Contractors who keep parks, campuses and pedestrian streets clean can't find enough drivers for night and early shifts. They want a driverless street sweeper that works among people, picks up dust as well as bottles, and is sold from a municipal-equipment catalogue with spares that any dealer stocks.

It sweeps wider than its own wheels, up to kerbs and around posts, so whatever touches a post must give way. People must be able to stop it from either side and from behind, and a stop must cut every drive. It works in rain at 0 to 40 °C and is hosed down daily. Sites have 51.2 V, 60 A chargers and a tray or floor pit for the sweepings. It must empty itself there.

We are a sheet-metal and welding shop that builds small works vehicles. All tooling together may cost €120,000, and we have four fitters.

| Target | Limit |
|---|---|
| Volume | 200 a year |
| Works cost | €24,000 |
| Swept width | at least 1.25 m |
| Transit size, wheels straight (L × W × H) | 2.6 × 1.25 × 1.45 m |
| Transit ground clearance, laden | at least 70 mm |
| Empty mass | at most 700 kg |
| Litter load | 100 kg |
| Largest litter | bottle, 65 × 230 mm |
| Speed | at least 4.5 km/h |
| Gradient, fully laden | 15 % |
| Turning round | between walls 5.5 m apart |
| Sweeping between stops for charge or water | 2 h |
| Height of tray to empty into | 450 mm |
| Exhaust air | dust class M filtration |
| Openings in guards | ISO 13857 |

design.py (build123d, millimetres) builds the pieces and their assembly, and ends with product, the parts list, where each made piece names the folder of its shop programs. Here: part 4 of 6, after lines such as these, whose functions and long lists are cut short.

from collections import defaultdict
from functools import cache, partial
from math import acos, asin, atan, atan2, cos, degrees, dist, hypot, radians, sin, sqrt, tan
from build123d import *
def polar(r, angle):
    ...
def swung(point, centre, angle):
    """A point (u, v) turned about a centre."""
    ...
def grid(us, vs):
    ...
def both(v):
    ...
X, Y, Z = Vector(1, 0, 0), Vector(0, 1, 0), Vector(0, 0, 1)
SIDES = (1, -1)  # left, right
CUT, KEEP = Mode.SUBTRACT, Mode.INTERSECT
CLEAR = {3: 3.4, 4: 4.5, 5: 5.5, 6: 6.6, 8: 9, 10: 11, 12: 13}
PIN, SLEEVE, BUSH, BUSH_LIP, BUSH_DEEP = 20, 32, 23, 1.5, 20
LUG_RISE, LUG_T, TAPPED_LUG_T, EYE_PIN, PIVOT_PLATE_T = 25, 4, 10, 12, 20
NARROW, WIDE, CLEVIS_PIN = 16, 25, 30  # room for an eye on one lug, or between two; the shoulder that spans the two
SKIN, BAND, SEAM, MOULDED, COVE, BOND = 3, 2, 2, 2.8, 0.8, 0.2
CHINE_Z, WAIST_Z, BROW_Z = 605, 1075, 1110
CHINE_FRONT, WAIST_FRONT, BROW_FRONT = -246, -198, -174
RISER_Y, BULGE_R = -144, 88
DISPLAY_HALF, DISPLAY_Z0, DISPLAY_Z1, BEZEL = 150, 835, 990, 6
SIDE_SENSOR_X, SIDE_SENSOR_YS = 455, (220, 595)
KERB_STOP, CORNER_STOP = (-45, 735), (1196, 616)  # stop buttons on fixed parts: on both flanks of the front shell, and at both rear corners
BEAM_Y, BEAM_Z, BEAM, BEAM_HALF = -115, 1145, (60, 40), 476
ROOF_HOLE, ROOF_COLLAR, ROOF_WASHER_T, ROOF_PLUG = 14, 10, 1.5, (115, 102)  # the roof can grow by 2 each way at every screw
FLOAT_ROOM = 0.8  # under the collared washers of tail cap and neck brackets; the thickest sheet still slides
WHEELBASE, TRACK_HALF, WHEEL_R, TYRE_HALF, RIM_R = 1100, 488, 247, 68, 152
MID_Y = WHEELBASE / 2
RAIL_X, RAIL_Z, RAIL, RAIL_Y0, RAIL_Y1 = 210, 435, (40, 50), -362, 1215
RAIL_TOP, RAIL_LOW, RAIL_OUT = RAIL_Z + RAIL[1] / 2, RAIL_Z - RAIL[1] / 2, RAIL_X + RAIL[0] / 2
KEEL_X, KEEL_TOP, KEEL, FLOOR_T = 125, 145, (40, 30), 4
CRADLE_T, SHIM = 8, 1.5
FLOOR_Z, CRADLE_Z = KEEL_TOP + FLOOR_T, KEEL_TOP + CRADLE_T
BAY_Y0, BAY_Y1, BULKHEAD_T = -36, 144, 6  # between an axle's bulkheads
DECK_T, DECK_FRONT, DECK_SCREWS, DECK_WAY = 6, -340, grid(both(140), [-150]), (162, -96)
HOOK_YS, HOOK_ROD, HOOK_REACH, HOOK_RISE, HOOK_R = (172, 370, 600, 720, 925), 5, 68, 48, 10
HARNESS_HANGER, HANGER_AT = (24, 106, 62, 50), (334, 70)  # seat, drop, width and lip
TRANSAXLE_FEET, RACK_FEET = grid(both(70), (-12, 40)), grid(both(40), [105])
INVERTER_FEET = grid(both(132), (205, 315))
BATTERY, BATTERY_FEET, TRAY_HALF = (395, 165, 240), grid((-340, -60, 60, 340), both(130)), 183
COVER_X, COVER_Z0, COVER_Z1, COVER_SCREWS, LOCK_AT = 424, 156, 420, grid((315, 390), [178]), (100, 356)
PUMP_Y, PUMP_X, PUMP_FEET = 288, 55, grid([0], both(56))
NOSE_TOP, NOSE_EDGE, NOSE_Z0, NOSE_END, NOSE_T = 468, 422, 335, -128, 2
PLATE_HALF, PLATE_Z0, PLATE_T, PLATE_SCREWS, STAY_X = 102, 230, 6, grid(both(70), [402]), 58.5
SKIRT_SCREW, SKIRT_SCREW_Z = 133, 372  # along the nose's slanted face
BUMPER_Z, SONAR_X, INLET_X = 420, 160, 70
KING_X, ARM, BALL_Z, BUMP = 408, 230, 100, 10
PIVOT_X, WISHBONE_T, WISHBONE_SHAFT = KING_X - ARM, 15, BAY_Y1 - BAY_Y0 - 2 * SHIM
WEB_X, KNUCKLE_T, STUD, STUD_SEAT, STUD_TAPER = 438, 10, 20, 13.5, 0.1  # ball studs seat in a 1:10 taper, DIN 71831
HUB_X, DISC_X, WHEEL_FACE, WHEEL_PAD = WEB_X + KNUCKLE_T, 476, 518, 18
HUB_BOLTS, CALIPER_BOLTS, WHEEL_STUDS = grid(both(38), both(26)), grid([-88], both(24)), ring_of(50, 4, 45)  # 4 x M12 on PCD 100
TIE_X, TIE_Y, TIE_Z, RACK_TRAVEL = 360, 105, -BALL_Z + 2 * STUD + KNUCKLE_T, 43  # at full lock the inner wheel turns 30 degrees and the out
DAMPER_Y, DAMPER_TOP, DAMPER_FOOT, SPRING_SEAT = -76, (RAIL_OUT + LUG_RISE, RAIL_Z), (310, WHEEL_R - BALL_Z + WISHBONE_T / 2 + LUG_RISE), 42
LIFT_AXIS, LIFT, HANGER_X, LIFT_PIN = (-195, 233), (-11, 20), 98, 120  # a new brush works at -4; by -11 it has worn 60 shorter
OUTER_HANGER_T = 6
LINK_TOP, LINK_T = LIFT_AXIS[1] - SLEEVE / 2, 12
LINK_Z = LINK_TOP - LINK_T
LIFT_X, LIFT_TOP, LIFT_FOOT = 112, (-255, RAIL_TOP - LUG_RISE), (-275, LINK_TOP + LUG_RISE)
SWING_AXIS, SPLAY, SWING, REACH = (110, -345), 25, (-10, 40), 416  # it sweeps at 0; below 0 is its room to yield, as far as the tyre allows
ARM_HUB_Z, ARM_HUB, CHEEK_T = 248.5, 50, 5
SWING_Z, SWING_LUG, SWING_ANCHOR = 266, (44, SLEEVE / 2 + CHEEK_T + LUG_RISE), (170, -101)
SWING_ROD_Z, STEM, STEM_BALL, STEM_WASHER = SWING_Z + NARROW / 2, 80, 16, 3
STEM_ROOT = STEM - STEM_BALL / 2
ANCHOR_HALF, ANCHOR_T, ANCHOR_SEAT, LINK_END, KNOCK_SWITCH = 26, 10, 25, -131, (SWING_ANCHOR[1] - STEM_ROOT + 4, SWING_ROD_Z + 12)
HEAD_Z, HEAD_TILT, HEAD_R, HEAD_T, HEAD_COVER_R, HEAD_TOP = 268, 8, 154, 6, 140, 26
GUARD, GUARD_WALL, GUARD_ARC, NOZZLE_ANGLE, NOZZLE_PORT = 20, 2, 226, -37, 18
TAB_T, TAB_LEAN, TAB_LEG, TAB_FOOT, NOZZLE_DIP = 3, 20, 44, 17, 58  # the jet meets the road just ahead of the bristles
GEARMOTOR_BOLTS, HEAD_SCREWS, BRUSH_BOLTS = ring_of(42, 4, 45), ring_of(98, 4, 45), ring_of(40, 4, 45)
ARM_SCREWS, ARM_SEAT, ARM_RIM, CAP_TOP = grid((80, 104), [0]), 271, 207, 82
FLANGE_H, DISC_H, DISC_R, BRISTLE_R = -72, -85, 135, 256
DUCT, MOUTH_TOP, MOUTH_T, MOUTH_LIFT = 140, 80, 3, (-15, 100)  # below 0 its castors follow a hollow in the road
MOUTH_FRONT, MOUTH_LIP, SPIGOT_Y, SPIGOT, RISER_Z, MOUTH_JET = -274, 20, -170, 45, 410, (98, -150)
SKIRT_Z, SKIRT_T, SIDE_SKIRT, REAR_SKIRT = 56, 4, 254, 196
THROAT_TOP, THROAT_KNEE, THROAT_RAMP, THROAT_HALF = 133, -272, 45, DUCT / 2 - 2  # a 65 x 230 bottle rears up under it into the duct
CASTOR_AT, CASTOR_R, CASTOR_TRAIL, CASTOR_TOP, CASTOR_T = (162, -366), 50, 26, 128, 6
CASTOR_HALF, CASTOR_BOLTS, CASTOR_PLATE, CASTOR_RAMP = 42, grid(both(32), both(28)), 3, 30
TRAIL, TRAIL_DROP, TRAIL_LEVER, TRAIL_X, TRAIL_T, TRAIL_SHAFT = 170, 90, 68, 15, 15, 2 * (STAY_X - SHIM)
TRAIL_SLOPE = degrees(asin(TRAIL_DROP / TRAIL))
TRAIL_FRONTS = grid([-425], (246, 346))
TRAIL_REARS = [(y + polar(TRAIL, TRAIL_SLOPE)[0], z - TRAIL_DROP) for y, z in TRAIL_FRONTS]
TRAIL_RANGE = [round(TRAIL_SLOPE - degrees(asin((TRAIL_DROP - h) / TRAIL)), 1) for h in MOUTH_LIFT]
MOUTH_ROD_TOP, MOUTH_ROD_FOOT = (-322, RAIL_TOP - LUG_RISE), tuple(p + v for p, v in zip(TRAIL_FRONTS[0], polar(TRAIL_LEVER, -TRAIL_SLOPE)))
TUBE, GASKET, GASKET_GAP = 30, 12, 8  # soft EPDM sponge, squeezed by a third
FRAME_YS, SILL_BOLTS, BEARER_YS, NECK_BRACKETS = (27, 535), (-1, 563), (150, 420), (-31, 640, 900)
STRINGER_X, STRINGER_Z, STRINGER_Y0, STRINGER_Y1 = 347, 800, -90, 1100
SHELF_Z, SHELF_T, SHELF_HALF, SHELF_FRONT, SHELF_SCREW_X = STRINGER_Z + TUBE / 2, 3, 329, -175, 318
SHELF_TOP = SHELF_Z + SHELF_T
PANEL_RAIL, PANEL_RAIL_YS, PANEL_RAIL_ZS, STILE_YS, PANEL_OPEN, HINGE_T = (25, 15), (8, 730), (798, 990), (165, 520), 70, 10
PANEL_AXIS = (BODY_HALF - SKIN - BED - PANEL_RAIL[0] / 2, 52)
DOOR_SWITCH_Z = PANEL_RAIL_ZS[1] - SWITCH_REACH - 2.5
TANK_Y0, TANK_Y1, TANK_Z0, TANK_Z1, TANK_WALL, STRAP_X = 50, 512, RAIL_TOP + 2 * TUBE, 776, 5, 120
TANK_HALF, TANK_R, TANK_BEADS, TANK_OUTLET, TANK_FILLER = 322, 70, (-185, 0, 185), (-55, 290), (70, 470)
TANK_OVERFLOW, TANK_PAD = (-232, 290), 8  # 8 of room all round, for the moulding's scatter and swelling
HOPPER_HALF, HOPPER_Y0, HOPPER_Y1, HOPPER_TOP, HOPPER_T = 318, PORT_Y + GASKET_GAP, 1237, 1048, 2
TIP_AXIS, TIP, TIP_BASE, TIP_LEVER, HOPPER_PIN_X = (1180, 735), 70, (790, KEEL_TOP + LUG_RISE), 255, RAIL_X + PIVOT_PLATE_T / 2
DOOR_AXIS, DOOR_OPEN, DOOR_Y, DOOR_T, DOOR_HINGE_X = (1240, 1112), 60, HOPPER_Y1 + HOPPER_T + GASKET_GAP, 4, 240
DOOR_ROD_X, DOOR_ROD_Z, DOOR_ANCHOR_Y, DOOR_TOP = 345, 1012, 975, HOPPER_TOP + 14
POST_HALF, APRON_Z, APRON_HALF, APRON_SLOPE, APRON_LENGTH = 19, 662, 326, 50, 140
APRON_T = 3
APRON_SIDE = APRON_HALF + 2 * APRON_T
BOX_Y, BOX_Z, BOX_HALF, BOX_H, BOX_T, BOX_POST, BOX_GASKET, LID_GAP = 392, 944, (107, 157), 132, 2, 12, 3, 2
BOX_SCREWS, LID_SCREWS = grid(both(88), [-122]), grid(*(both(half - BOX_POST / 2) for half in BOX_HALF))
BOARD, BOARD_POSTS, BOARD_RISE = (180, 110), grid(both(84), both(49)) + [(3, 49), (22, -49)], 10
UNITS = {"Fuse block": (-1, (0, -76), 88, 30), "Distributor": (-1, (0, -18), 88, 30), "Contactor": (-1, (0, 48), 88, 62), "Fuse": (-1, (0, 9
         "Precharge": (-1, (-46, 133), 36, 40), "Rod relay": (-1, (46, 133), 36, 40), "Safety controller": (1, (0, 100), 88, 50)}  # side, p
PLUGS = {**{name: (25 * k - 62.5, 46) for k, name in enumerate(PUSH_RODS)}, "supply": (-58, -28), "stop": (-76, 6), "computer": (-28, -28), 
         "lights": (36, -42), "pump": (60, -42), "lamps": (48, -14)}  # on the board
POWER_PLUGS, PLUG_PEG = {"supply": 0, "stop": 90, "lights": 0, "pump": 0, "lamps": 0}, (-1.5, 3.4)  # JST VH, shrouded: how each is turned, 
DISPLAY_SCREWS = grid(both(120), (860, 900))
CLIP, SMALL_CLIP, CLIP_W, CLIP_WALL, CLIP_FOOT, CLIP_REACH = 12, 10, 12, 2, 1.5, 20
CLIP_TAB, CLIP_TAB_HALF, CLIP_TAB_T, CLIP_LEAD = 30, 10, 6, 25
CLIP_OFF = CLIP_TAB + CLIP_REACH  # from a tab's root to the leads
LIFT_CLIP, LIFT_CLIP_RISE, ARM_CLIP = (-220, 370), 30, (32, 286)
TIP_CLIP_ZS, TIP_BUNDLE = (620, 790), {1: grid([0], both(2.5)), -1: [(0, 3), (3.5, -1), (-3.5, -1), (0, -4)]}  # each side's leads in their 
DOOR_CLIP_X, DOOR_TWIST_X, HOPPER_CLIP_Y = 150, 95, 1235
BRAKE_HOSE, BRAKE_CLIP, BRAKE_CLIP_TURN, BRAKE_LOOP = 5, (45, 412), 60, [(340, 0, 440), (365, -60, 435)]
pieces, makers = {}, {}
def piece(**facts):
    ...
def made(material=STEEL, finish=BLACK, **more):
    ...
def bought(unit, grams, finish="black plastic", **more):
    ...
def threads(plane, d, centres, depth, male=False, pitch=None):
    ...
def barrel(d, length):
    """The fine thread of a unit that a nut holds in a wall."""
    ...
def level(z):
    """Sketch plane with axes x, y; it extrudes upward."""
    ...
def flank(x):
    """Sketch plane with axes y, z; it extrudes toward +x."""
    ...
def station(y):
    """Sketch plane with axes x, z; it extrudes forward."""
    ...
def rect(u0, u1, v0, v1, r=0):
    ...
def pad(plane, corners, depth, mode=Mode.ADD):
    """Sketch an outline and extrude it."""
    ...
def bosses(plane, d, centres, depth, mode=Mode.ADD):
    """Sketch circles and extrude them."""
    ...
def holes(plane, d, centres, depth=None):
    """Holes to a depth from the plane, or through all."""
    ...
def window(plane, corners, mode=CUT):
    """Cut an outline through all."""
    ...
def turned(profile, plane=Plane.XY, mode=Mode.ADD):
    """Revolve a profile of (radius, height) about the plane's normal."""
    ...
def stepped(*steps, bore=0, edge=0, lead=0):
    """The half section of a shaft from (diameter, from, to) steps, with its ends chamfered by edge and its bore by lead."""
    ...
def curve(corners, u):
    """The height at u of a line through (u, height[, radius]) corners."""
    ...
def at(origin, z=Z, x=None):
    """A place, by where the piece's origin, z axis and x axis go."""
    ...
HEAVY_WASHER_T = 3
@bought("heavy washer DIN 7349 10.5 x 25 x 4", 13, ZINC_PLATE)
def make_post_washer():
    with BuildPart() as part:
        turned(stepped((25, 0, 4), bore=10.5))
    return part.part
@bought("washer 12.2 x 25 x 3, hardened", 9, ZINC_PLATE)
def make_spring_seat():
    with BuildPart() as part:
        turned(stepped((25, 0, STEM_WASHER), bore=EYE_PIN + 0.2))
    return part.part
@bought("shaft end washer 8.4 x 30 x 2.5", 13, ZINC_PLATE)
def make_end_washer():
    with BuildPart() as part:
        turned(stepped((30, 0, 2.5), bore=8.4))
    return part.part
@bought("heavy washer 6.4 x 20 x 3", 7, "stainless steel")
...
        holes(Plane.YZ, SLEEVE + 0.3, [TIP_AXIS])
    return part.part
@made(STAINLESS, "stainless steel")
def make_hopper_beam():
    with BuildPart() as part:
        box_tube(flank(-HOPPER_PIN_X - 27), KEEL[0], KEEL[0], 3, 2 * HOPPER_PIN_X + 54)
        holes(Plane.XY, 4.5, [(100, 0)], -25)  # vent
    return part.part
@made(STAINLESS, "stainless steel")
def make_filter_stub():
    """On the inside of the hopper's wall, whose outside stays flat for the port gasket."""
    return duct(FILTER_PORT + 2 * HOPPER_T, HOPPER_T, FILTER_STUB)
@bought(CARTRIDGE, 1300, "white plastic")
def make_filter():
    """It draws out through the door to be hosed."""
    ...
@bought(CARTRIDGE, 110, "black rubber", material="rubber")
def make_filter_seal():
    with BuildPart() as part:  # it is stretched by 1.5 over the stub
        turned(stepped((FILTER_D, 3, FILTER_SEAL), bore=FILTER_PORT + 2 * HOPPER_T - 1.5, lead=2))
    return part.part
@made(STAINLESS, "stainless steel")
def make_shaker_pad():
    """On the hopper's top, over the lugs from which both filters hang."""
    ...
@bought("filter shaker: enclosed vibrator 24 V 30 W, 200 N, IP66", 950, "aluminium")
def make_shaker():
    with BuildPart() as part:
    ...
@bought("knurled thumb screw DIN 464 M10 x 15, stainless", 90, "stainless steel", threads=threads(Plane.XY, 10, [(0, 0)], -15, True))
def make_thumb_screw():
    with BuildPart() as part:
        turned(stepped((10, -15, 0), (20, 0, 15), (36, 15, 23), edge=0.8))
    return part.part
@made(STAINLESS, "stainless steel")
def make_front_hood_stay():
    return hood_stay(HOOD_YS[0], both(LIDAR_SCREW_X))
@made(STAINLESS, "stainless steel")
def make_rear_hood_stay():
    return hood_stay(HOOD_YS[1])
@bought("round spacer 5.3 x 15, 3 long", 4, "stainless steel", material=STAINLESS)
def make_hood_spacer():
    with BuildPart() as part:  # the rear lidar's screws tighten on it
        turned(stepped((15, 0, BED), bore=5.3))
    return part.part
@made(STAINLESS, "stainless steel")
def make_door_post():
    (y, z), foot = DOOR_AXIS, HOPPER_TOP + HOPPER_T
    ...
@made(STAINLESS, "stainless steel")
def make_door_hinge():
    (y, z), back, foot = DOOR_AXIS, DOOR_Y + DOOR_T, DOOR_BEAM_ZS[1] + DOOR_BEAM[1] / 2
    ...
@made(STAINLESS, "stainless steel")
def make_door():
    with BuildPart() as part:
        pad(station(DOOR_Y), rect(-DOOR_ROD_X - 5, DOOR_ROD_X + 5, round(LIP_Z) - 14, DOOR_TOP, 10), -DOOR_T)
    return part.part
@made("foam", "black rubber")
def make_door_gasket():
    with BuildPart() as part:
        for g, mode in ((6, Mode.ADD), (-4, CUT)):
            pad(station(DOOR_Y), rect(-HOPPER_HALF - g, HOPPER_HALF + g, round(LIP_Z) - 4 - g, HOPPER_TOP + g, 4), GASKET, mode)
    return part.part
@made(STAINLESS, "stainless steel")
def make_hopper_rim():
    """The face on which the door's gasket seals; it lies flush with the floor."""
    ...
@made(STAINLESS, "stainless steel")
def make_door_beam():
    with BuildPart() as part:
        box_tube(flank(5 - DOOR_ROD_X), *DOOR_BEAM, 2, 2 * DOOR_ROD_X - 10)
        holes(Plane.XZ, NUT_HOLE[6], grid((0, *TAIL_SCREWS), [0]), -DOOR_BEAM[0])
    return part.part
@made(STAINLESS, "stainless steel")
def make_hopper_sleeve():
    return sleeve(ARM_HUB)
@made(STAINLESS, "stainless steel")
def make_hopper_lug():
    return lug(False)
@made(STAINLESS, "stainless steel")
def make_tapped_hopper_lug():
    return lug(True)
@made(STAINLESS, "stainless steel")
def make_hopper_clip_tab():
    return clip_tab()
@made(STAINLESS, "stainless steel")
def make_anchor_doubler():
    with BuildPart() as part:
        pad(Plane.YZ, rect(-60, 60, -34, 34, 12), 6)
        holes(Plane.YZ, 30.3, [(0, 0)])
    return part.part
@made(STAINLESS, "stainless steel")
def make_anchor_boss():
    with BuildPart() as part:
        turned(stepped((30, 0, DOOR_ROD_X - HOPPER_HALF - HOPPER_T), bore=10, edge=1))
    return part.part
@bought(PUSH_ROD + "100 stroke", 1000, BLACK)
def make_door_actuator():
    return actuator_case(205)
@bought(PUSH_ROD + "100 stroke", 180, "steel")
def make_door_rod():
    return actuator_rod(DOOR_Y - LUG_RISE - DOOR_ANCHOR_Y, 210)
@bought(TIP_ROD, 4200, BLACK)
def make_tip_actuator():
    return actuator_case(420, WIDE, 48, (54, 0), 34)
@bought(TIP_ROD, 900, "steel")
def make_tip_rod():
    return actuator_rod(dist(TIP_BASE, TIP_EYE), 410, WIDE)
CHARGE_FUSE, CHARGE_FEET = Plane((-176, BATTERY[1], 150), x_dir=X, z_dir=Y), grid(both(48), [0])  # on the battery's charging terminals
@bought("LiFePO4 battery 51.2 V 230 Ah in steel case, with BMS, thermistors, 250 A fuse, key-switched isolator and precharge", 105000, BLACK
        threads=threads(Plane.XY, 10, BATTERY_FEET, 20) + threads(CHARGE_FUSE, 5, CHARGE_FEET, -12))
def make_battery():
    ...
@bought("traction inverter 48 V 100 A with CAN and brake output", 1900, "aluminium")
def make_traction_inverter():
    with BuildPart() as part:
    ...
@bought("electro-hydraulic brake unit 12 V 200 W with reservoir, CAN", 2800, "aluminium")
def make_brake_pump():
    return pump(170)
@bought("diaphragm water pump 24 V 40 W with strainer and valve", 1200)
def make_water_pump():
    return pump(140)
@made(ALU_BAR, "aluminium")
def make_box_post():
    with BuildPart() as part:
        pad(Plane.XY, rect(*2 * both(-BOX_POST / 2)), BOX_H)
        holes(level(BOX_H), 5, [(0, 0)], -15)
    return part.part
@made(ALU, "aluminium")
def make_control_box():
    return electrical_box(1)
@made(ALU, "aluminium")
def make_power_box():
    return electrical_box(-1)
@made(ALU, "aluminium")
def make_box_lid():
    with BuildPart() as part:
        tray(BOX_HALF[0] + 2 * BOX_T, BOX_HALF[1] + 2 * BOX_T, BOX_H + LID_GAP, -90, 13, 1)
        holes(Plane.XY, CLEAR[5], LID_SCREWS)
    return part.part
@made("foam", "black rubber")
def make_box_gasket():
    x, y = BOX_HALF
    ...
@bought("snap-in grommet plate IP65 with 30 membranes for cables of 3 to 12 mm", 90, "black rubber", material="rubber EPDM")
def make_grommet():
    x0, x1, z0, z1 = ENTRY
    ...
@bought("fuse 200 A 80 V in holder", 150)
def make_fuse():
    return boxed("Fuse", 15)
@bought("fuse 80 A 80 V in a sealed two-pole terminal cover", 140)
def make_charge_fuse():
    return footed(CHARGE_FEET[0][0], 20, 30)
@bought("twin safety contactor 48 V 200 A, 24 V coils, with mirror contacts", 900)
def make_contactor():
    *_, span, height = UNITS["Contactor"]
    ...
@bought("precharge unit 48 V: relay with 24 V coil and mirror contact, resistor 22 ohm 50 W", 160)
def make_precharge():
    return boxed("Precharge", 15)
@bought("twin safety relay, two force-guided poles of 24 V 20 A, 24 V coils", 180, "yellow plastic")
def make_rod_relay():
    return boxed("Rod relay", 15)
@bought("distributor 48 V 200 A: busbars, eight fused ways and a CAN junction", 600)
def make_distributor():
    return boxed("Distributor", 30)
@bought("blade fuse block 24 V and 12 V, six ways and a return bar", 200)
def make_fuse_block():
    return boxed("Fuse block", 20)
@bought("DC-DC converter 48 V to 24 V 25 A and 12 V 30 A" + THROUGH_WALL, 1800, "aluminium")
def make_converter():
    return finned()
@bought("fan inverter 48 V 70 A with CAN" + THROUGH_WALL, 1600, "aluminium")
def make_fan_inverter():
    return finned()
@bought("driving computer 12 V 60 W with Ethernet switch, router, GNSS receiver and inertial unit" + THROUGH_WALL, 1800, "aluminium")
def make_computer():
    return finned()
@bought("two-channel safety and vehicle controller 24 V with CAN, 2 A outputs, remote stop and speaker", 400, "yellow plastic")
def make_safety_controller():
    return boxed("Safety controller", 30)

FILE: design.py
@made("FR4", "green plastic")
def make_body_board():
    with BuildPart() as part:
        pad(Plane.XY, rect(-BOARD[0] / 2, BOARD[0] / 2, -BOARD[1] / 2, BOARD[1] / 2), 1.6)
        holes(Plane.XY, 3.2, BOARD_POSTS)
        holes(Plane.XY, 1.45, [Vector(PLUGS[name]) + Vector(PLUG_PEG).rotate(Axis.Z, turn) for name, turn in POWER_PLUGS.items()])
    return part.part


@piece(bought="STANDOFF M3x10")
def make_standoff():
    with BuildPart() as part:
        turned(stepped((4.2, 0, BOARD_RISE), bore=3))
    return part.part


@bought("outdoor display 13 inch 12 V 15 W", 1300, "#3d3d40 plastic", threads=threads(station(SHELF_FRONT + 5), 5, DISPLAY_SCREWS, 12))
def make_display():
    face = lambda z: curve([(CHINE_Z, CHINE_FRONT), (WAIST_Z, WAIST_FRONT)], z) + 1
    with BuildPart() as part:
        pad(flank(-DISPLAY_HALF), [(face(z) + back, z) for z, back in ((DISPLAY_Z0, 0), (DISPLAY_Z0, 22), (DISPLAY_Z1, 22), (DISPLAY_Z1, 0))], 2 * DISPLAY_HALF)
        window(Plane.XZ, rect(-DISPLAY_HALF, DISPLAY_HALF, DISPLAY_Z0, DISPLAY_Z1, 5), KEEP)
        low, high = DISPLAY_Z0 + BEZEL, DISPLAY_Z1 - BEZEL
        pad(flank(BEZEL - DISPLAY_HALF), [(face(z) + back, z) for z, back in ((low, -1), (low, 2), (high, 2), (high, -1))], 2 * (DISPLAY_HALF - BEZEL), CUT)
        bosses(station(SHELF_FRONT + 5), 14, DISPLAY_SCREWS, 32)
        holes(station(SHELF_FRONT + 5), 5, DISPLAY_SCREWS, 12)
    return part.part


@made()
def make_display_tab():
    with BuildPart() as part:
        pad(Plane.XZ, [(-20, SHELF_TOP), (20, SHELF_TOP), (12, 914, 6), (-12, 914, 6)], -3)
        holes(Plane.XZ, CLEAR[5], [(0, z) for _, z in DISPLAY_SCREWS[:2]])
    return part.part


@bought("emergency stop mushroom button, sealed M22 x 1 barrel, two NC contacts", 70, "red plastic", threads=barrel(22, 14))
def make_stop_button():
    with BuildPart() as part:
        turned([(0, -22), (11, -22), (11, 0), (16, 0), (16, 6), (10, 6), (10, 14), (20, 14), (20, 26, 9), (0, 26)])
    return part.part


@bought("charging socket 48 V 60 A with lid and interlock", 180)
def make_charging_inlet():
    with BuildPart() as part:
        turned(stepped((44, -34, 0), (50, 0, 22), edge=1))
        pad(Plane.XY, rect(-40, 40, -27, 27, 10), 5)
        holes(Plane.XY, CLEAR[5], grid(both(32), [0]))
    return part.part


@bought("LED rear lamp 24 V 3 W, sealed M22 x 1 stud", 90, "red plastic", threads=barrel(22, 22))
def make_rear_lamp():
    with BuildPart() as part:
        pad(Plane.XY, rect(-70, 70, -16, 16, 10), 8)
        bosses(Plane.XY, 22, [(0, 0)], -22)
    return part.part


# ---------------------------------------------------------------- assembly

places, bodies = defaultdict(list), defaultdict(list, chassis=[])
order, joins, joints, loops, couples, stops, springs, drives, tools, cables = ([] for _ in range(10))


class Site:
    """Where pieces are being fitted: the body that they belong to, the steps that they are added to, and the frame that places are given in.
    Side -1 is the mirror image of the left side."""

    def __init__(self, body="chassis", steps=order, base=Location(), side=1, frame=Location()):
        self.body, self.steps, self.base, self.side, self.frame = body, steps, base, side, frame

    def __call__(self, body=None, **changes):
        return Site(**{**vars(self), "body": body or self.body, **changes})

    def point(self, p):
        q = (self.frame * Pos(Vector(p))).position
        return (self.base * Pos(self.side * q.X, q.Y, q.Z)).position

    def way(self, v):
        return self.point(v) - self.point((0, 0, 0))

    def place(self, name, spot):
        marks = [Vector(), X, Z]
        if self.side < 0:  # the same piece, turned over about its own middle plane
            marks = [p - middle_plane(name).z_dir * 2 * middle_plane(name).to_local_coords(p).Z for p in marks]
        origin, x, z = (self.point((spot * Pos(p)).position) for p in marks)
        places[name].append(at(origin, z - origin, x - origin))
        bodies[self.body].append(f"{name}-{len(places[name])}")
        return bodies[self.body][-1]

    def step(self, copies, way, travel=60):
        if isinstance(way, str):
            self.steps.append({"put": copies, "in_place": way})
        elif isinstance(way, list):
            self.steps.append({"put": copies, "path": [self.way(v) for v in way]})
        else:
            self.steps.append({"put": copies, "from": self.way(way), "travel": travel} if self.steps else {"put": copies})

    def put(self, name, spot=Location(), way=Z, travel=60, **held):
        """Fits one copy, which comes from way (None: with the copy before). weld=, press=, glue= and the like name what it is joined to."""
        copy = self.place(name, spot)
        if way is None:
            self.steps[-1]["put"].append(copy)
        else:
            self.step([copy], way, travel)
        for kind, others in held.items():
            joins.extend([copy, other, kind] for other in ([others] if isinstance(others, str) else others))
        return copy

    def screws(self, name, plane, centres=((0, 0),), then=None):
        """Screws or nuts that bear on a plane and come along its normal."""
        length = int(name.rpartition("x")[2]) if "x" in name else 20
        copies = [self.place(name, (plane.location * Pos(*c))) for c in centres]
        travel = length + (20 if name.startswith("Shoulder") else 6)
        self.step(copies, plane.z_dir if then is None else [plane.z_dir * travel, then], travel)
        return copies

    def rivet_nuts(self, d, plane, centres, wall, kind="Rivet"):
        """Set flush in a wall after it is coated."""
        copies = [self.place(f"{kind} nut M{d}", plane.location * Pos(*c)) for c in centres]
        self.step(copies, plane.z_dir, 25 if kind == "Sealed" else 15)
        joins.extend([copy, wall, "crimp"] for copy in copies)  # upset behind the wall

    def through(self, name, spot, d, wall):
        """A unit whose barrel goes through a wall, and its nut."""
        face = Plane(spot)
        self.put(name, spot, face.z_dir)
        self.screws(f"Panel nut M{d}", Plane(face.origin - face.z_dir * wall, x_dir=face.x_dir, z_dir=-face.z_dir))

    def floating(self, plane, centres, washer="Collar washer", room=FLOAT_ROOM):
        """Screws that tighten on collars, so that the sheet under them can creep by 2 each way."""
        self.screws(washer, plane.offset(room), centres)
        self.screws("Black screw M6x16", plane.offset(room + ROOF_WASHER_T), centres)

    def clip_tab(self, name, hold, d, on, turn=0):
        """Welds on the tab for a P-clip."""
        spot = hold.location * Pos(-CLIP_REACH, 0, -d / 2 - CLIP_WALL) * Rot(0, 0, turn)
        self.put(name, spot, Plane(spot).x_dir, 20, weld=on)

    def clip(self, hold, d):
        self.put({CLIP: "Cable clip", SMALL_CLIP: "Small cable clip", BRAKE_HOSE: "Brake hose clip"}[d], hold.location, hold.z_dir, 20)
        self.screws("Button screw M5x10", hold.offset(CLIP_FOOT - d / 2 - CLIP_WALL), [(-CLIP_REACH, 0)])

    def bench(self, body=None):
        return self(body, steps=[])

    def mount(self, name, bench, way, travel=60):
        self.steps.append({"group": name, "steps": bench.steps})
        self.step(["@" + name], way, travel)

    def joint(self, name, kind, on, centre, axis, span=None, **more):
        joints.append({"name": name, "type": kind, "on": on, "moves": self.body, "at": self.point(centre), "axis": self.way(axis), **({"range": span} if span else {}), **more})

    def loop(self, other, centre, axis, **more):
        loops.append({"between": [self.body, other], "at": self.point(centre), "axis": self.way(axis), **more})

    def bushes(self, sleeve_copy, centre, axis, length):
        for s in SIDES:
            self.put("Bush", at(Vector(centre) + axis * s * length / 2, axis * s), axis * s, 25, press=sleeve_copy)

    def shaft_ends(self, centre, axis, length, wall, way):
        """Shims come from way into the gaps at a pivot shaft's ends, and screws through the walls clamp it."""
        for out in both(axis):
            end = Vector(centre) + out * length / 2
            self.put("Shim", at(end, out, way), way, 35)
            self.screws("Screw M10x25", facing(end + out * (SHIM + wall), out))

@cache
def middle_plane(name):
    """The plane of symmetry of a piece. A handed piece is its twin's image in the YZ plane."""
    if name.startswith(("Left", "Right")) or name not in makers:
        return Plane.YZ
    shape = makers[name]()
    box = shape.bounding_box()
    off = shape.center(CenterOf.MASS) - box.center()
    return Plane(box.center(), z_dir=min((X, Y, Z), key=lambda axis: abs(off.dot(axis))))


def facing(origin, normal):
    return Plane(Vector(origin), z_dir=normal)


def under(z):
    """A face that looks down; its second axis is -y."""
    return Plane((0, 0, z), x_dir=X, z_dir=-Z)


def flipped(centres):
    return [(u, -v) for u, v in centres]


def hand(side):
    return "Left" if side > 0 else "Right"


def drive(joint, by, rated, peak, speed, brake=True):
    """Push rods are rated at their shortest lever."""
    drives.append({"joint": joint, "by": by, "rated": rated, "peak": peak, "speed": speed, "brake": brake})


def eye_pin(site, centre, pin, width=NARROW):
    site.screws(f"Shoulder screw 12x{CLEVIS_PIN if width == WIDE else width}", facing(Vector(centre) - pin * width / 2, pin))


def rod_joints(site, name, moved, a, b, pin, ends):
    """An actuator swivels at a and pushes at b on the body that it moves; ends: where b comes to at both ends of that body's range."""
    case, rod = site(name + " case"), site(name + " rod")
    case.joint(name + " pivot", "hinge", site.body, a, pin)
    rod.joint(name + " stroke", "slide", case.body, b, (b - a).normalized(), sorted((Vector(p) - a).length - (b - a).length for p in ends))
    rod.loop(moved, b, pin)


def push_rod(site, kind, name, moved, a, b, pin, ends, way, width=NARROW, turn=1):
    """An actuator between two pins."""
    a, b = Vector(a), Vector(b)
    spot = at(a, b - a, pin * turn)
    by = [site(name + " case").put(kind + " actuator", spot, way, 40), site(name + " rod").put(kind + " rod", spot, None)]
    eye_pin(site, a, pin, width)
    rod_joints(site, name, moved, a, b, pin, ends)
    return by


def sprung_rod(link, name, moved, anchor):
    """The swing actuator on its stem and spring. The arm yields from 100 N at the brush, and the rod never sees more than 1.2 kN."""
    a, b = (Vector(*p, SWING_ROD_Z) for p in (SWING_ANCHOR, SWING_EYE))
    case, seat = link(name + " case", frame=at(a, b - a, Z)), STEM_BALL / 2
    link.put("Stem bearing", at(a, -Y, X), -Y, 20, press=anchor)
    case.put("Stem ball", way=None)
    by = [case.put("Swing actuator", way=X), case(name + " rod").put("Swing rod", way=None)]
    eye_pin(link(moved), b, Z)
    case.put("Spring seat", Pos(Z * seat), X)
    case.put("Knock spring", Pos(Z * (seat + STEM_WASHER)), X)
    case.screws(f"Shoulder screw 12x{STEM}", under(STEM_ROOT))
    rod_joints(link, name, moved, a, b, Z, [(*swung(SWING_EYE, SWING_AXIS, -angle), SWING_ROD_Z) for angle in SWING])
    return by


AXLES = {"front": Location(), "rear": Pos(0, WHEELBASE) * Rot(0, 0, 180)}
# Where the P-clips hold their leads: y runs along the leads, and the screw comes from z
LIFT_HOLD = Plane((HANGER_X + LIFT_PIN - OUTER_HANGER_T - CLIP_OFF, *LIFT_CLIP), x_dir=-X, z_dir=(0, *polar(1, -90 - LIFT_CLIP_RISE)))
ARM_HOLD = Plane((ARM_CLIP[0], (SLEEVE - CLIP) / 2 - CLIP_TAB_T - CLIP_WALL, ARM_CLIP[1]), x_dir=-X, z_dir=-Y)  # in the arm's frame
POST_HOLD, SIDE_HOLD = (Plane((x + CLIP_OFF, TIP_AXIS[0], z), x_dir=X, z_dir=-Y) for x, z in zip((HOPPER_PIN_X, HOPPER_HALF + HOPPER_T), TIP_CLIP_ZS))
TOP_HOLD = Plane((-DOOR_CLIP_X, HOPPER_CLIP_Y, HOPPER_TOP + HOPPER_T + CLIP_OFF), x_dir=Z, z_dir=Y)
DOOR_HOLD = Plane((DOOR_CLIP_X, DOOR_Y + (DOOR_T + CLIP_TAB_T + SMALL_CLIP) / 2 + CLIP_WALL, DOOR_TOP + CLIP_OFF), x_dir=Z, z_dir=Y)
BRAKE_HOLD = Plane(Pos(RAIL_OUT + CLIP_TAB, *BRAKE_CLIP) * Rot(180, 0, -BRAKE_CLIP_TURN) * Pos(CLIP_REACH, 0))  # in an axle's frame
TIP_CLIPS = {1: SMALL_CLIP, -1: CLIP}


def clevis(site, centre, pin, base, on, lugs=("Tapped lug", "Lug")):
    for name, face in zip(lugs, (-WIDE / 2, WIDE / 2 + LUG_T)):
        site.put(name, at(Vector(centre) + pin * face, pin, base), -base, weld=on)


def weld_frame():
    """MIG-welded in a jig; the pivot holes of hangers, stays and hopper posts are then drilled in line, and it is coated."""
    site = Site()
    keels = [site.put("Keel rail", Pos(s * KEEL_X, 0, KEEL_TOP - KEEL[1] / 2), None if s < 0 else Z) for s in SIDES]
    tie = site.put("Keel tie", Pos(0, TIP_BASE[0], KEEL_TOP - KEEL[1] / 2), weld=keels)
    clevis(site, (0, *TIP_BASE), -X, -Z, tie)
    site.put("Battery tray", Pos(0, MID_Y), weld=keels)
    site.put("Pump plate", Pos(0, PUMP_Y, KEEL_TOP), weld=keels)
    bulkheads = []
    for base in AXLES.values():
        cradle = site(base=base).put("Axle cradle", Pos(Z * KEEL_TOP), weld=keels)
        bulkheads += [site(base=base).put("Bulkhead", Pos(0, y), weld=[*keels, cradle]) for y in (BAY_Y0, BAY_Y1 + BULKHEAD_T)]
    rails = {s: site.put("Top rail", Pos(s * RAIL_X, 0, RAIL_Z), weld=bulkheads) for s in SIDES}
    site.put("Rear plate", Pos(0, RAIL_Y1), Y, weld=rails.values())
    deck = site.put("Nose deck", Pos(Z * RAIL_TOP), weld=rails.values())
    site.put("Riser", Pos(0, RISER_Y, RISER_Z), weld=deck)
    site.put("Tapped lug", at((-TRAIL_X, *MOUTH_ROD_TOP), X, Z), -Z, weld=deck)
    for s in SIDES:
        here = site(side=s)
        here.put("Inner hanger", Pos(HANGER_X, 0), -Z, weld=[deck, bulkheads[0]])
        here.put("Tapped lug", at((LIFT_X, *LIFT_TOP), X, Z), -Z, weld=deck)
        hanger = here.put("Outer hanger", Pos(HANGER_X + LIFT_PIN, 0), -Z, weld=rails[s])
        here.clip_tab("Clip tab", LIFT_HOLD, CLIP, hanger)
        for y in SILL_BOLTS:
            here.put("Rail bush", Pos(RAIL_X, y, RAIL_TOP), weld=rails[s])
        post = here.put("Hopper post", Pos(HOPPER_PIN_X, 0), weld=rails[s])
        here.clip_tab("Clip tab", POST_HOLD, TIP_CLIPS[s], post)
        here.put("Plate stay", Pos(STAY_X, 0), -Z, weld=deck)
        for y in HOOK_YS:
            here.put("Cable hook", Pos(RAIL_X, y, RAIL_LOW - HOOK_ROD / 2), -Z, weld=rails[s])
        face = nose_face(True)
        here.put("Nose tab", at(face.from_local_coords((SKIRT_SCREW, 0, -NOSE_T)), Z, face.x_dir), -Z, weld=rails[s])
        for end, base in zip(SIDES, AXLES.values()):
            clevis(here(base=base), (DAMPER_TOP[0], DAMPER_Y, DAMPER_TOP[1]), -Y, -X, rails[s * end])
            here(base=base).clip_tab("Clip tab", BRAKE_HOLD, BRAKE_HOSE, rails[s * end], BRAKE_CLIP_TURN)
    apron = site.put("Spill apron", way=Y, weld=["Hopper post-1", "Hopper post-2"])
    for s in SIDES:
        site(side=s).put("Stop tab", Pos(APRON_SIDE, *CORNER_STOP) * Rot(-APRON_SLOPE, 0, 0), X, weld=apron)


def corner_name(end, side):
    return f"{end} {hand(side if end == 'front' else -side).lower()}"


def fit_axle(end):
    site, hub = Site(base=AXLES[end]), Pos(Z * WHEEL_R)
    transaxle = site.put("Transaxle", way=[(0, 24, 0), (0, 0, 330)])
    outputs = {s: site(corner_name(end, s) + " output", side=s).put("Transaxle output", hub, None) for s in SIDES}
    gear = site.put("Steering gear", way=X, travel=400)
    rack = site(end + " rack")
    drive(end + " steering", [gear, rack.put("Rack bar", Pos(0, TIE_Y, RACK_Z), None)], 4000, 6000, 45)
    rack.joint(end + " steering", "slide", "chassis", (0, TIE_Y, RACK_Z), X, both(-RACK_TRAVEL))
    site.screws("Screw M10x25", under(KEEL_TOP), flipped(TRANSAXLE_FEET + RACK_FEET))
    for s in SIDES:
        name, here = corner_name(end, s), site(side=s)
        output, shaft, wheel = (here(f"{name} {part}") for part in ("output", "half shaft", "wheel"))
        inner = output.put("Inner joint", hub, X, press=outputs[s])  # a sliding spline with a snap ring
        middle_shaft = shaft.put("Half shaft", hub, None)
        outer = wheel.put("Outer joint", hub, None)
        corner = here.bench(name + " knuckle")
        corner.put(hand(s) + " knuckle", hub)
        corner.put("Hub bearing", hub, X)
        corner(wheel.body).put("Hub spindle", hub, None)
        inside = Plane((WEB_X, 0, WHEEL_R), x_dir=Y, z_dir=-X)
        corner.screws("Screw M10x20", inside, HUB_BOLTS)
        corner(wheel.body).put("Brake disc", hub, X, 80)
        corner.put("Caliper", hub, -Y)
        corner.screws("Screw M8x25", inside, CALIPER_BOLTS)
        middle = (BAY_Y0 + BAY_Y1) / 2
        for which, up in (("Lower", -1), ("Upper", 1)):
            z, arm = WHEEL_R + up * BALL_Z, here.bench(f"{name} {which.lower()} wishbone")
            plate = arm.put(which + " wishbone", Pos(Z * z))
            tube = arm.put("Wishbone sleeve", at((PIVOT_X, middle, z), Y), -X, weld=plate)
            if up < 0:
                clevis(arm, (DAMPER_FOOT[0], DAMPER_Y, DAMPER_FOOT[1]), -Y, -Z, plate)
            arm.bushes(tube, (PIVOT_X, middle, z), Y, WISHBONE_SHAFT - 4)
            arm("chassis").put("Wishbone shaft", at((PIVOT_X, middle, z), Y), Y, 185)
            arm.put("Ball socket", at((KING_X, 0, z), Z * -up), Z * up, press=plate)
            arm(corner.body).put("Ball stud", at((KING_X, 0, z), Z * -up), None)
            corner.mount(arm.body, arm, Z * up)
            corner.screws("Nut M12", facing((KING_X, 0, z - up * (STUD + KNUCKLE_T)), Z * -up))
            arm.joint(name + (" suspension" if up < 0 else " upper pivot"), "hinge", "chassis", (PIVOT_X, middle, z), Y * -s, both(-BUMP) if up < 0 else None)
        tie, tie_out, tie_in = corner(name + " tie rod"), Vector(TIE_X, TIE_Y, RACK_Z), Vector(TIE_X - ARM, TIE_Y, RACK_Z)
        tie.put("Tie rod", Pos(tie_in), [(0, 0, 30), (0, 150, 0)])
        corner.put("Tie stud", at(tie_out, -Z), None)
        corner(rack.body).put("Rack stud", at(tie_in, -X), None)
        corner.screws("Nut M12", facing(tie_out - Z * (STUD + KNUCKLE_T), -Z))
        here.mount(name + " corner", corner, X, 150)
        for z in both(BALL_Z):
            here.shaft_ends((PIVOT_X, middle, WHEEL_R + z), Y, WISHBONE_SHAFT, BULKHEAD_T, X)
        wheel.screws("Nut M16", facing((WHEEL_FACE - 4, 0, WHEEL_R), X))
        top, foot = (Vector(x, DAMPER_Y, z) for x, z in (DAMPER_TOP, DAMPER_FOOT))
        down, lower = (foot - top).normalized(), name + " lower wishbone"
        damper, rod = here(name + " damper"), here(name + " damper rod")
        pair = [damper.put("Damper body", at(top, down, Y), X, 50), rod.put("Damper rod", at(top, down, Y), None)]
        spring = damper.put("Road spring", at(top + down * SPRING_SEAT, down, Y), None)
        springs.append({"copy": spring, "from": [damper.body, here.point(top + down * SPRING_SEAT)], "to": [rod.body, here.point(foot - down * SPRING_SEAT)]})
        for holder, p in ((here, top), (here(lower), foot)):
            eye_pin(holder, p, -Y, WIDE)
        here.clip(BRAKE_HOLD, BRAKE_HOSE)
        stops.extend({"joint": name + " suspension", "at": angle, "between": pair} for angle in both(BUMP))
        corner.joint(name + " kingpin", "ball", lower, (KING_X, 0, WHEEL_R - BALL_Z), Z, {"tilt": [-12, 12], "lean": [-12, 12], "turn": [-35, 35]})
        corner.loop(name + " upper wishbone", (KING_X, 0, WHEEL_R + BALL_Z), Z, type="ball")
        tie.joint(name + " tie ball", "ball", rack.body, tie_in, X, [-14, 14])
        tie.loop(corner.body, tie_out, Z, type="ball")
        damper.joint(name + " damper eye", "hinge", "chassis", top, Y)
        rod.joint(name + " damper stroke", "slide", damper.body, foot, down, damper_travel())
        rod.loop(lower, foot, Y)
        wheel.joint(name + " wheel", "hinge", corner.body, (TRACK_HALF, 0, WHEEL_R), X * (s if end == "front" else -s))
        output.joint(name + " output", "hinge", "chassis", (120, 0, WHEEL_R), X * (s if end == "front" else -s))
        shaft.joint(name + " outer joint", "ball", wheel.body, (KING_X, 0, WHEEL_R), X, [-35, 35])
        shaft.loop(output.body, (PIVOT_X, 0, WHEEL_R), X, type="ball")
        couples.append({"follows": name + " output", "drive": name + " wheel", "ratio": 1, "between": [inner, middle_shaft]})  # the output turns the wheel
        drive(name + " wheel", [transaxle, outputs[s]], 110, 250, 330)  # one motor drives both wheels through its differential


def fit_chassis_units():
    site = Site()
    for base in AXLES.values():
        back = BAY_Y1 + BULKHEAD_T
        site(base=base).put("Traction inverter", Pos(0, back), Z, 280)
        site(base=base).screws("Screw M6x12", Plane((0, back + 6, 0), x_dir=X, z_dir=Y), flipped(INVERTER_FEET))
    for s, name in zip(SIDES, ("Brake pump", "Water pump")):
        site.rivet_nuts(6, Plane((s * PUMP_X, PUMP_Y, FLOOR_Z)), PUMP_FEET, "Pump plate-1")
        site.put(name, Pos(s * PUMP_X, PUMP_Y, FLOOR_Z), X * s, 300)
        site.screws("Screw M6x20", Plane((s * PUMP_X, PUMP_Y, FLOOR_Z + 6)), PUMP_FEET)
    rear = lambda x: at((x, RAIL_Y1 + 3, BUMPER_Z), Y, X)
    for x in both(SONAR_X):
        site.through("Sonar", rear(x), 20, 3)
    site.through("Filler coupling", rear(INLET_X), 20, 3)
    site.rivet_nuts(5, Plane(rear(-INLET_X)), grid(both(32), [0]), "Rear plate-1")
    for s in SIDES:
        site(side=s).put("Deck grommet", Pos(*DECK_WAY, RAIL_TOP), snap="Nose deck-1")
        site(side=s).through("Stop button", at((APRON_SIDE + APRON_T, *CORNER_STOP), X), 22, APRON_T)
        site(side=s).clip(LIFT_HOLD, CLIP)
        site(side=s).clip(POST_HOLD, TIP_CLIPS[s])
    site.put("Charging inlet", rear(-INLET_X), Y)
    site.screws("Screw M5x16", Plane(rear(-INLET_X)).offset(5), grid(both(32), [0]))


def fit_mouth():
    site = Site()
    mouth = site.bench("mouth")
    hood = mouth.put("Mouth")
    throat = mouth.put("Throat roof", weld=mouth.put("Throat wall", weld=hood))
    spigot = mouth.put("Mouth spigot", Pos(0, SPIGOT_Y, THROAT_TOP), weld=throat)
    for s in SIDES:
        mouth(side=s).put("Mouth mast", Pos(STAY_X, 0), weld=throat)
        mouth.put("Castor bracket", Pos(s * CASTOR_AT[0], 0), weld=hood)
    mouth.through("Nozzle", at((*MOUTH_JET, MOUTH_TOP - MOUTH_T), -Z, Y), 12, MOUTH_T)
    for plane, which, length in mouth_walls():
        mouth.rivet_nuts(5, plane, skirt_screws(length), hood)
        mouth.put(which + " skirt", plane.location, plane.z_dir, 10)
        mouth.put("Side clamp strip" if which == "Side" else "Rear clamp strip", plane.offset(SKIRT_T).location, plane.z_dir, 10)
        mouth.screws("Button screw M5x16", plane.offset(SKIRT_T + 2), skirt_screws(length))
    for s in SIDES:
        spot, name = Vector(s * CASTOR_AT[0], CASTOR_AT[1]), hand(s).lower() + " castor"
        fork, wheel = mouth(name), mouth(name + " wheel")
        mouth.put("Castor stem", Pos(spot), -Z)
        fork.put("Castor fork", Pos(spot), None)
        wheel.put("Castor wheel", Pos(spot), None)
        mouth(frame=Pos(spot)).screws("Button screw M6x18", under(CASTOR_TOP - CASTOR_PLATE), CASTOR_BOLTS)
        mouth(frame=Pos(spot)).screws("Nut M6", level(CASTOR_TOP + CASTOR_T), CASTOR_BOLTS)
        fork.joint(name + " swivel", "hinge", "mouth", spot + Z * (CASTOR_TOP - 10), Z)
        wheel.joint(name + " wheel", "hinge", fork.body, spot + (0, CASTOR_TRAIL, CASTOR_R), X)
    lower, upper = site("lower mouth link"), site("upper mouth link")
    for body, front, rear, x in zip((lower, upper), TRAIL_FRONTS, TRAIL_REARS, (-TRAIL_X - TRAIL_T, TRAIL_X)):
        link = body(frame=Pos(0, *front) * Rot(-TRAIL_SLOPE, 0, 0)).bench()
        bar = link.put("Trailing link", Pos(X * x))
        ends = [(Y * y, link.put("Long sleeve", at(Y * y, X), way, weld=bar), holder) for y, way, holder in ((0, -Y, "chassis"), (TRAIL, Y, "mouth"))]
        for centre, tube, holder in ends:
            link.bushes(tube, centre, X, LIFT_PIN - 10)
            link(holder).put("Link shaft", at(centre, X), X, 120)
        mouth.mount(link.body, link, -Y, 40)
        mouth.shaft_ends((0, *rear), X, TRAIL_SHAFT, DECK_T, Z)
    x = NARROW / 2 - TRAIL_X
    by = push_rod(site, "Mouth", "mouth", lower.body, (x, *MOUTH_ROD_TOP), (x, *MOUTH_ROD_FOOT), X, [(x, *swung(MOUTH_ROD_FOOT, TRAIL_FRONTS[0], a)) for a in TRAIL_RANGE], [(0, 0, -330)])
    site.mount("mouth", mouth, -Z, 200)
    for front in TRAIL_FRONTS:
        site.shaft_ends((0, *front), X, TRAIL_SHAFT, DECK_T, -Y)
    eye_pin(lower, (x, *MOUTH_ROD_FOOT), X)
    site.put("Mouth hose", way="threaded", clamp=["Riser-1", spigot])  # squeezed short and let out over both pipes
    lower.joint("mouth lift", "hinge", "chassis", (0, *TRAIL_FRONTS[0]), X, TRAIL_RANGE,  # the first 35 mm are free with the brushes down
                after={f"{side} arm {move}": value for move, value in (("swing", SWING[1]), ("lift", LIFT[1])) for side in ("left", "right")})
    mouth.joint("mouth level", "hinge", lower.body, (0, *TRAIL_REARS[0]), X)
    upper.joint("upper mouth link", "hinge", "chassis", (0, *TRAIL_FRONTS[1]), X)
    upper.loop("mouth", (0, *TRAIL_REARS[1]), X)
    drive("mouth lift", by, 90, 90, 7)


def fit_arm(s):
    name, site = hand(s).lower(), Site(side=s)
    link = site.bench(name + " lift link")
    plate = link.put("Lift link", Pos(Z * LINK_Z))
    centre = (HANGER_X + LIFT_PIN / 2 - 3, *LIFT_AXIS)
    tube = link.put("Long sleeve", at(centre, X), weld=plate)
    post = link.put("Stop post", Pos(*SWING_STOP, LINK_TOP), weld=plate)
    inner = SWING_ANCHOR[0] - ANCHOR_HALF - CHEEK_T
    fork = [link.put("Anchor cheek", Pos(X * x), weld=plate) for x in (inner, SWING_ANCHOR[0] + ANCHOR_HALF)]
    anchor = link.put("Anchor plate", at((*SWING_ANCHOR, SWING_ROD_Z), -Y, X), weld=fork)
    link.put("Tapped lug", at((LIFT_X, *LIFT_FOOT), X, -Z), weld=plate)
    link.bushes(tube, centre, X, LIFT_PIN - 10)
    link.put("Swing post", Pos(*SWING_AXIS, LINK_TOP))
    link.screws("Post washer", under(LINK_Z), flipped([SWING_AXIS]))
    link.screws("Screw M10x20", under(LINK_Z - 4), flipped([SWING_AXIS]))
    arm = site(frame=ARM_FRAME).bench(name + " arm")
    head = arm(frame=ARM_FRAME * HEAD_FRAME)
    hub = arm.put("Short sleeve", Pos(Z * ARM_HUB_Z))
    cheeks = [arm.put("Arm cheek", Pos(0, y), Y * way, weld=hub) for y, way in ((SLEEVE / 2 + CHEEK_T, 1), (-SLEEVE / 2, -1))]
    arm.clip_tab("Clip tab", ARM_HOLD, CLIP, cheeks[0], -90)
    arm.put("Arm bridge", weld=cheeks)
    arm.put("Tapped lug", at((*SWING_LUG, SWING_Z), Z, -Y), Y, weld=cheeks[0])
    ring = head.put("Guard ring", weld=head.put("Head plate", weld=cheeks))
    tab = head(frame=head.frame * TAB_FRAME)
    tab.put("Nozzle tab", way=-Z, weld=ring)
    arm.bushes(hub, Z * ARM_HUB_Z, Z, ARM_HUB)
    tab.through("Nozzle", NOZZLE_SEAT, 12, TAB_T)
    for end in SIDES:
        out = Vector(*polar(1, end * (GUARD_ARC / 2 + 90)))
        head.put("Ring plug", at(polar(HEAD_R + GUARD / 2, end * GUARD_ARC / 2), out), out, 12, press=ring)
    brush = head(name + " brush")
    by = [head.put("Brush motor", travel=90), brush.put("Brush shaft", way=None)]
    head.screws("Screw M6x12", level(8), GEARMOTOR_BOLTS)
    brush.put("Brush flange", Pos(Z * FLANGE_H), -Z)
    brush.put("End washer", at(Z * FLANGE_H, -Z), -Z)
    brush.screws("Screw M8x20", under(FLANGE_H - 2.5))
    link.mount(arm.body, arm, Z)
    top = ARM_HUB_Z + ARM_HUB / 2 + BUSH_LIP + 0.3
    link.put("End washer", Pos(*SWING_AXIS, top))
    link.screws("Screw M8x20", level(top + 2.5), [SWING_AXIS])
    link.through("Proximity switch", at((inner, *KNOCK_SWITCH), -X), 12, CHEEK_T)
    swing = sprung_rod(link, name + " swing", arm.body, anchor)
    arm(steps=link.steps).put("Arm cover", travel=120)
    arm(steps=link.steps).screws("Button screw M5x10", level(ARM_SEAT + MOULDED), ARM_SCREWS)
    head(steps=link.steps).put("Head cover", travel=90)
    head(steps=link.steps).screws("Cover washer", level(2 + MOULDED), HEAD_SCREWS)
    head(steps=link.steps).screws("Screw M6x12", level(3.6 + MOULDED), HEAD_SCREWS)
    x = LIFT_X + NARROW / 2
    lift = push_rod(site, "Lift", name + " lift", link.body, (x, *LIFT_TOP), (x, *LIFT_FOOT), X, [(x, *swung(LIFT_FOOT, LIFT_AXIS, -a)) for a in LIFT], [(0, 0, -330)], turn=-1)
    site.mount(link.body, link, [(0, 0, -25), (0, -55, 0), (7, 0, 0), (0, -245, 0)])
    site.screws(f"Shoulder screw 20x{LIFT_PIN}", facing((HANGER_X, *LIFT_AXIS), X))
    eye_pin(site(link.body), (x, *LIFT_FOOT), X)
    arm(steps=site.steps).clip(ARM_HOLD, CLIP)
    link.joint(name + " arm lift", "hinge", "chassis", centre, X * -s, LIFT, after={name + " arm swing": SWING[1]})
    arm.joint(name + " arm swing", "hinge", link.body, Z * ARM_HUB_Z, Z * -s, SWING)
    brush.joint(name + " brush", "hinge", arm.body, -Z * 20, Z * -s)
    stops.append({"joint": name + " arm swing", "at": SWING[0], "between": [cheeks[0], post]})
    drive(name + " arm lift", lift, 80, 80, 8)
    drive(name + " arm swing", swing, 80, 80, 15)
    drive(name + " brush", by, 11, 22, 900, False)


def fit_nose():
    site = Site()
    neck = site.put("Neck", travel=340)
    for k, s in enumerate(SIDES, 1):
        site(side=s).rivet_nuts(6, level(RAIL_TOP), grid([RAIL_X], NECK_BRACKETS), f"Top rail-{k}")
        site(side=s).rivet_nuts(6, nose_face(True).offset(-NOSE_T), [(SKIRT_SCREW, SKIRT_SCREW_Z)], f"Nose tab-{k}")
        for y in NECK_BRACKETS:
            spot = Pos(RAIL_X, y, RAIL_TOP)
            bond = site(side=s).put("Neck pad", spot * Pos(NECK_FOLD, 0, -NECK_BRACKET_T) * Rot(0, NECK_LEAN, 0) * Pos(2 * NECK_BRACKET_T, 0, -NECK_LEG / 2), glue=neck)
            site(side=s).put("Neck bracket", spot, glue=bond)
        first, middle, last = grid([RAIL_X], NECK_BRACKETS)  # the middle brackets place the neck, and the others follow it as it grows
        site(side=s).screws("Heavy washer", level(RAIL_TOP + NECK_BRACKET_T), [middle])
        site(side=s).screws("Button screw M6x16", level(RAIL_TOP + NECK_BRACKET_T + HEAVY_WASHER_T), [middle])
        site(side=s).floating(level(RAIL_TOP + NECK_BRACKET_T), [first, last])
        site(side=s).through("Side sensor", under_chine(SIDE_SENSOR_YS[0]).offset(BOND).location, 20, SKIN + BOND)
    nose = site.bench()
    cover = nose.put("Nose cover")
    for spot in DECK_SCREWS:
        nose.put("Clinch nut", Pos(*spot, NOSE_TOP), press=cover)
    for plane in nose_sonars():
        nose.through("Sonar", plane.location, 20, NOSE_T)
    face = nose_face(False)
    nose.put("Front plate", Pos(0, face.origin.Y), -Y)
    nose.screws("Button screw M6x8", Plane(face.origin + Y * NOSE_T, x_dir=X, z_dir=Y), flipped(PLATE_SCREWS))
    site.mount("nose", nose, -Y, 360)
    site.put("Neck seal", way=-Y, glue=neck)
    for s in SIDES:
        site(side=s).screws("Screw M5x12", under(RAIL_TOP), flipped(DECK_SCREWS[:1]), Vector(120, 40, -130))
        site(side=s).screws("Button screw M6x16", nose_face(True), [(SKIRT_SCREW, SKIRT_SCREW_Z)])


def fit_body_frame():
    site = Site()
    frame = site.bench()
    sills = {s: frame.put("Sill", Pos(s * RAIL_X, 0, RAIL_TOP + TUBE / 2), None if s < 0 else Z) for s in SIDES}
    bearers = [frame.put("Tank bearer", at((0, y, RAIL_TOP + 1.5 * TUBE), X, -Z), weld=sills.values()) for y in BEARER_YS]
    saddles = {(s, y): frame(side=s).put("Tank saddle", Pos(0, y - TUBE / 2), -Y, weld=bearer) for (y, bearer), s in grid(zip(BEARER_YS, bearers), SIDES)}
    crosses = []
    for y in FRAME_YS:
        posts = [frame.put("Lower post", Pos(s * RAIL_X, y, (RAIL_TOP + TUBE / 2 + STRINGER_Z) / 2), weld=sills[s]) for s in SIDES]
        crosses.append(frame.put("Cross tube", Pos(0, y, STRINGER_Z), weld=posts))
    stringers = {s: frame(side=s).put(hand(s) + " stringer", Pos(STRINGER_X, 0, STRINGER_Z), X, weld=crosses) for s in SIDES}
    for k, name in enumerate(("Front post", "Rear post")):
        posts = [frame.put(name, Pos(s * STRINGER_X, 0), weld=stringers[s]) for s in SIDES]
        frame.put("Roof bow", bow_plane(k).location, weld=posts)
    for k, s in enumerate(SIDES, 1):
        frame.put("Beam arm", Pos(s * STRINGER_X, 0, BEAM_Z - TUBE / 2), -Y, weld=f"Front post-{k}")
        for z, seat in zip(PANEL_RAIL_ZS, (stringers[s], f"Front post-{k}")):
            frame(side=s).put("Hinge arm", Pos(Z * z), X, weld=seat)
        frame(side=s).put("Harness hanger", Pos(*HANGER_AT, STRINGER_Z - (TUBE + HOOK_ROD) / 2), -Z, weld=stringers[s])
        frame(side=s).put("Door striker", Pos(0, post_y(1) + 2), X, weld=f"Rear post-{k}")
        frame(side=s).put("Switch arm", Pos(0, post_y(1), DOOR_SWITCH_Z), X, weld=f"Rear post-{k}")
    for s in SIDES:
        frame(side=s).through("Proximity switch", at((PANEL_AXIS[0], post_y(1), DOOR_SWITCH_Z), -Z, Y), 12, CHEEK_T)
    for (s, y), saddle in saddles.items():
        frame(side=s).put("Tank pad", Pos(0, y - TUBE / 2), glue=saddle)
    for k, ((y, way), s) in enumerate(grid(zip(FRAME_YS, both(Y)), SIDES), 1):
        frame.put("Tank buffer", at(Vector(s * RAIL_X, y, (TANK_Z0 + TANK_Z1) / 2) + way * TUBE / 2, way, X), way, glue=f"Lower post-{k}")
    site.mount("body frame", frame, Z, 300)
    for y, lean in zip(SILL_BOLTS, (-100, 0)):  # clear of the tank, so that the body lifts off whole
        site.screws("Screw M10x20", level(RAIL_TOP + 3), grid(both(RAIL_X), [y]), Z * 800 + Y * lean)
    pack = site(frame=Pos(0, MID_Y, FLOOR_Z)).bench()
    pack.put("Battery")
    pack.put("Charge fuse", CHARGE_FUSE.location, Y)
    pack.screws("Screw M5x12", CHARGE_FUSE.offset(4), CHARGE_FEET)
    site.mount("battery", pack, X, 820)
    site.screws("Screw M10x20", under(KEEL_TOP), [(x, -MID_Y - y) for x, y in BATTERY_FEET])
    tank = site.bench()
    shell = tank.put("Water tank")
    tank.put("Water fitting", at((*TANK_OUTLET, TANK_Z0), -Z), -Z, weld=shell)
    tank.put("Water fitting", at((*TANK_FILLER, TANK_Z0), -Z), -Z, weld=shell)
    tank.put("Overflow pipe", at((*TANK_OVERFLOW, TANK_Z0), -Z), -Z, 250, weld=shell)
    site.mount("tank", tank, Z, 800)
    for s in SIDES:
        site.put("Tank strap", Pos(s * STRAP_X, 0), "tied", tie=shell)
        cover = site(side=s, frame=Pos(0, MID_Y)).bench()
        sheet = cover.put(hand(s) + " battery cover")
        cover.through("Key switch", at((COVER_X, *LOCK_AT), X), 20, 1.5)
        cover.put("Reflector", Pos(COVER_X, 70, 305), X, glue=sheet)
        lips = [(Plane((0, MID_Y + way * TRAY_HALF, 0), x_dir=X, z_dir=Y * way), [(x, -way * z) for x, z in COVER_SCREWS]) for way in SIDES]
        for lip, spots in lips:
            site(side=s).rivet_nuts(6, lip, spots, "Battery tray-1")
        site(side=s).mount(hand(s) + " battery cover", cover, X, 160)
        for lip, spots in lips:
            site(side=s).screws("Button screw M6x16", lip.offset(1.5), spots)

def fit_box(side):
    here, name = Site(frame=box_frame(side)), "Control box" if side > 0 else "Power box"
    box = here.bench()
    shell = box.put(name)
    for spot in LID_SCREWS:
        box.put("Box post", Pos(*spot), Vector(*spot).normalized(), 30, weld=shell)
    box.put("Grommet", way=-Y, snap=shell)
    if side > 0:
        for spot in BOARD_POSTS:
            box.put("Standoff", Pos(*spot), -Z, 15, press=shell)
        box.put("Body board", Pos(Z * BOARD_RISE), Z, BOX_H)
        box.screws("Screw M3x8", level(BOARD_RISE + 1.6), BOARD_POSTS)
    here.rivet_nuts(5, Plane.XY, BOX_SCREWS + unit_feet(side), "Plenum wall-1", "Sealed")
    here.mount(name.lower(), box, Z, 100)
    here.screws("Screw M5x12", level(BOX_T), BOX_SCREWS, Z * BOX_H)
    for unit, (s, (u, v), span, _) in UNITS.items():
        if s == side:
            here.put(unit, Pos(u, v, BOX_T), Z, BOX_H + 5)
            here.screws("Screw M5x16", level(BOX_T + 4), grid((u - span, u + span), [v]), Z * BOX_H)
    lid = here.bench()
    lid.put("Box gasket", way=-Z, glue=lid.put("Box lid"))
    here.mount(name.lower() + " lid", lid, Z)
    here.screws("Button screw M5x16", level(BOX_H + LID_GAP + BOX_T), LID_SCREWS)
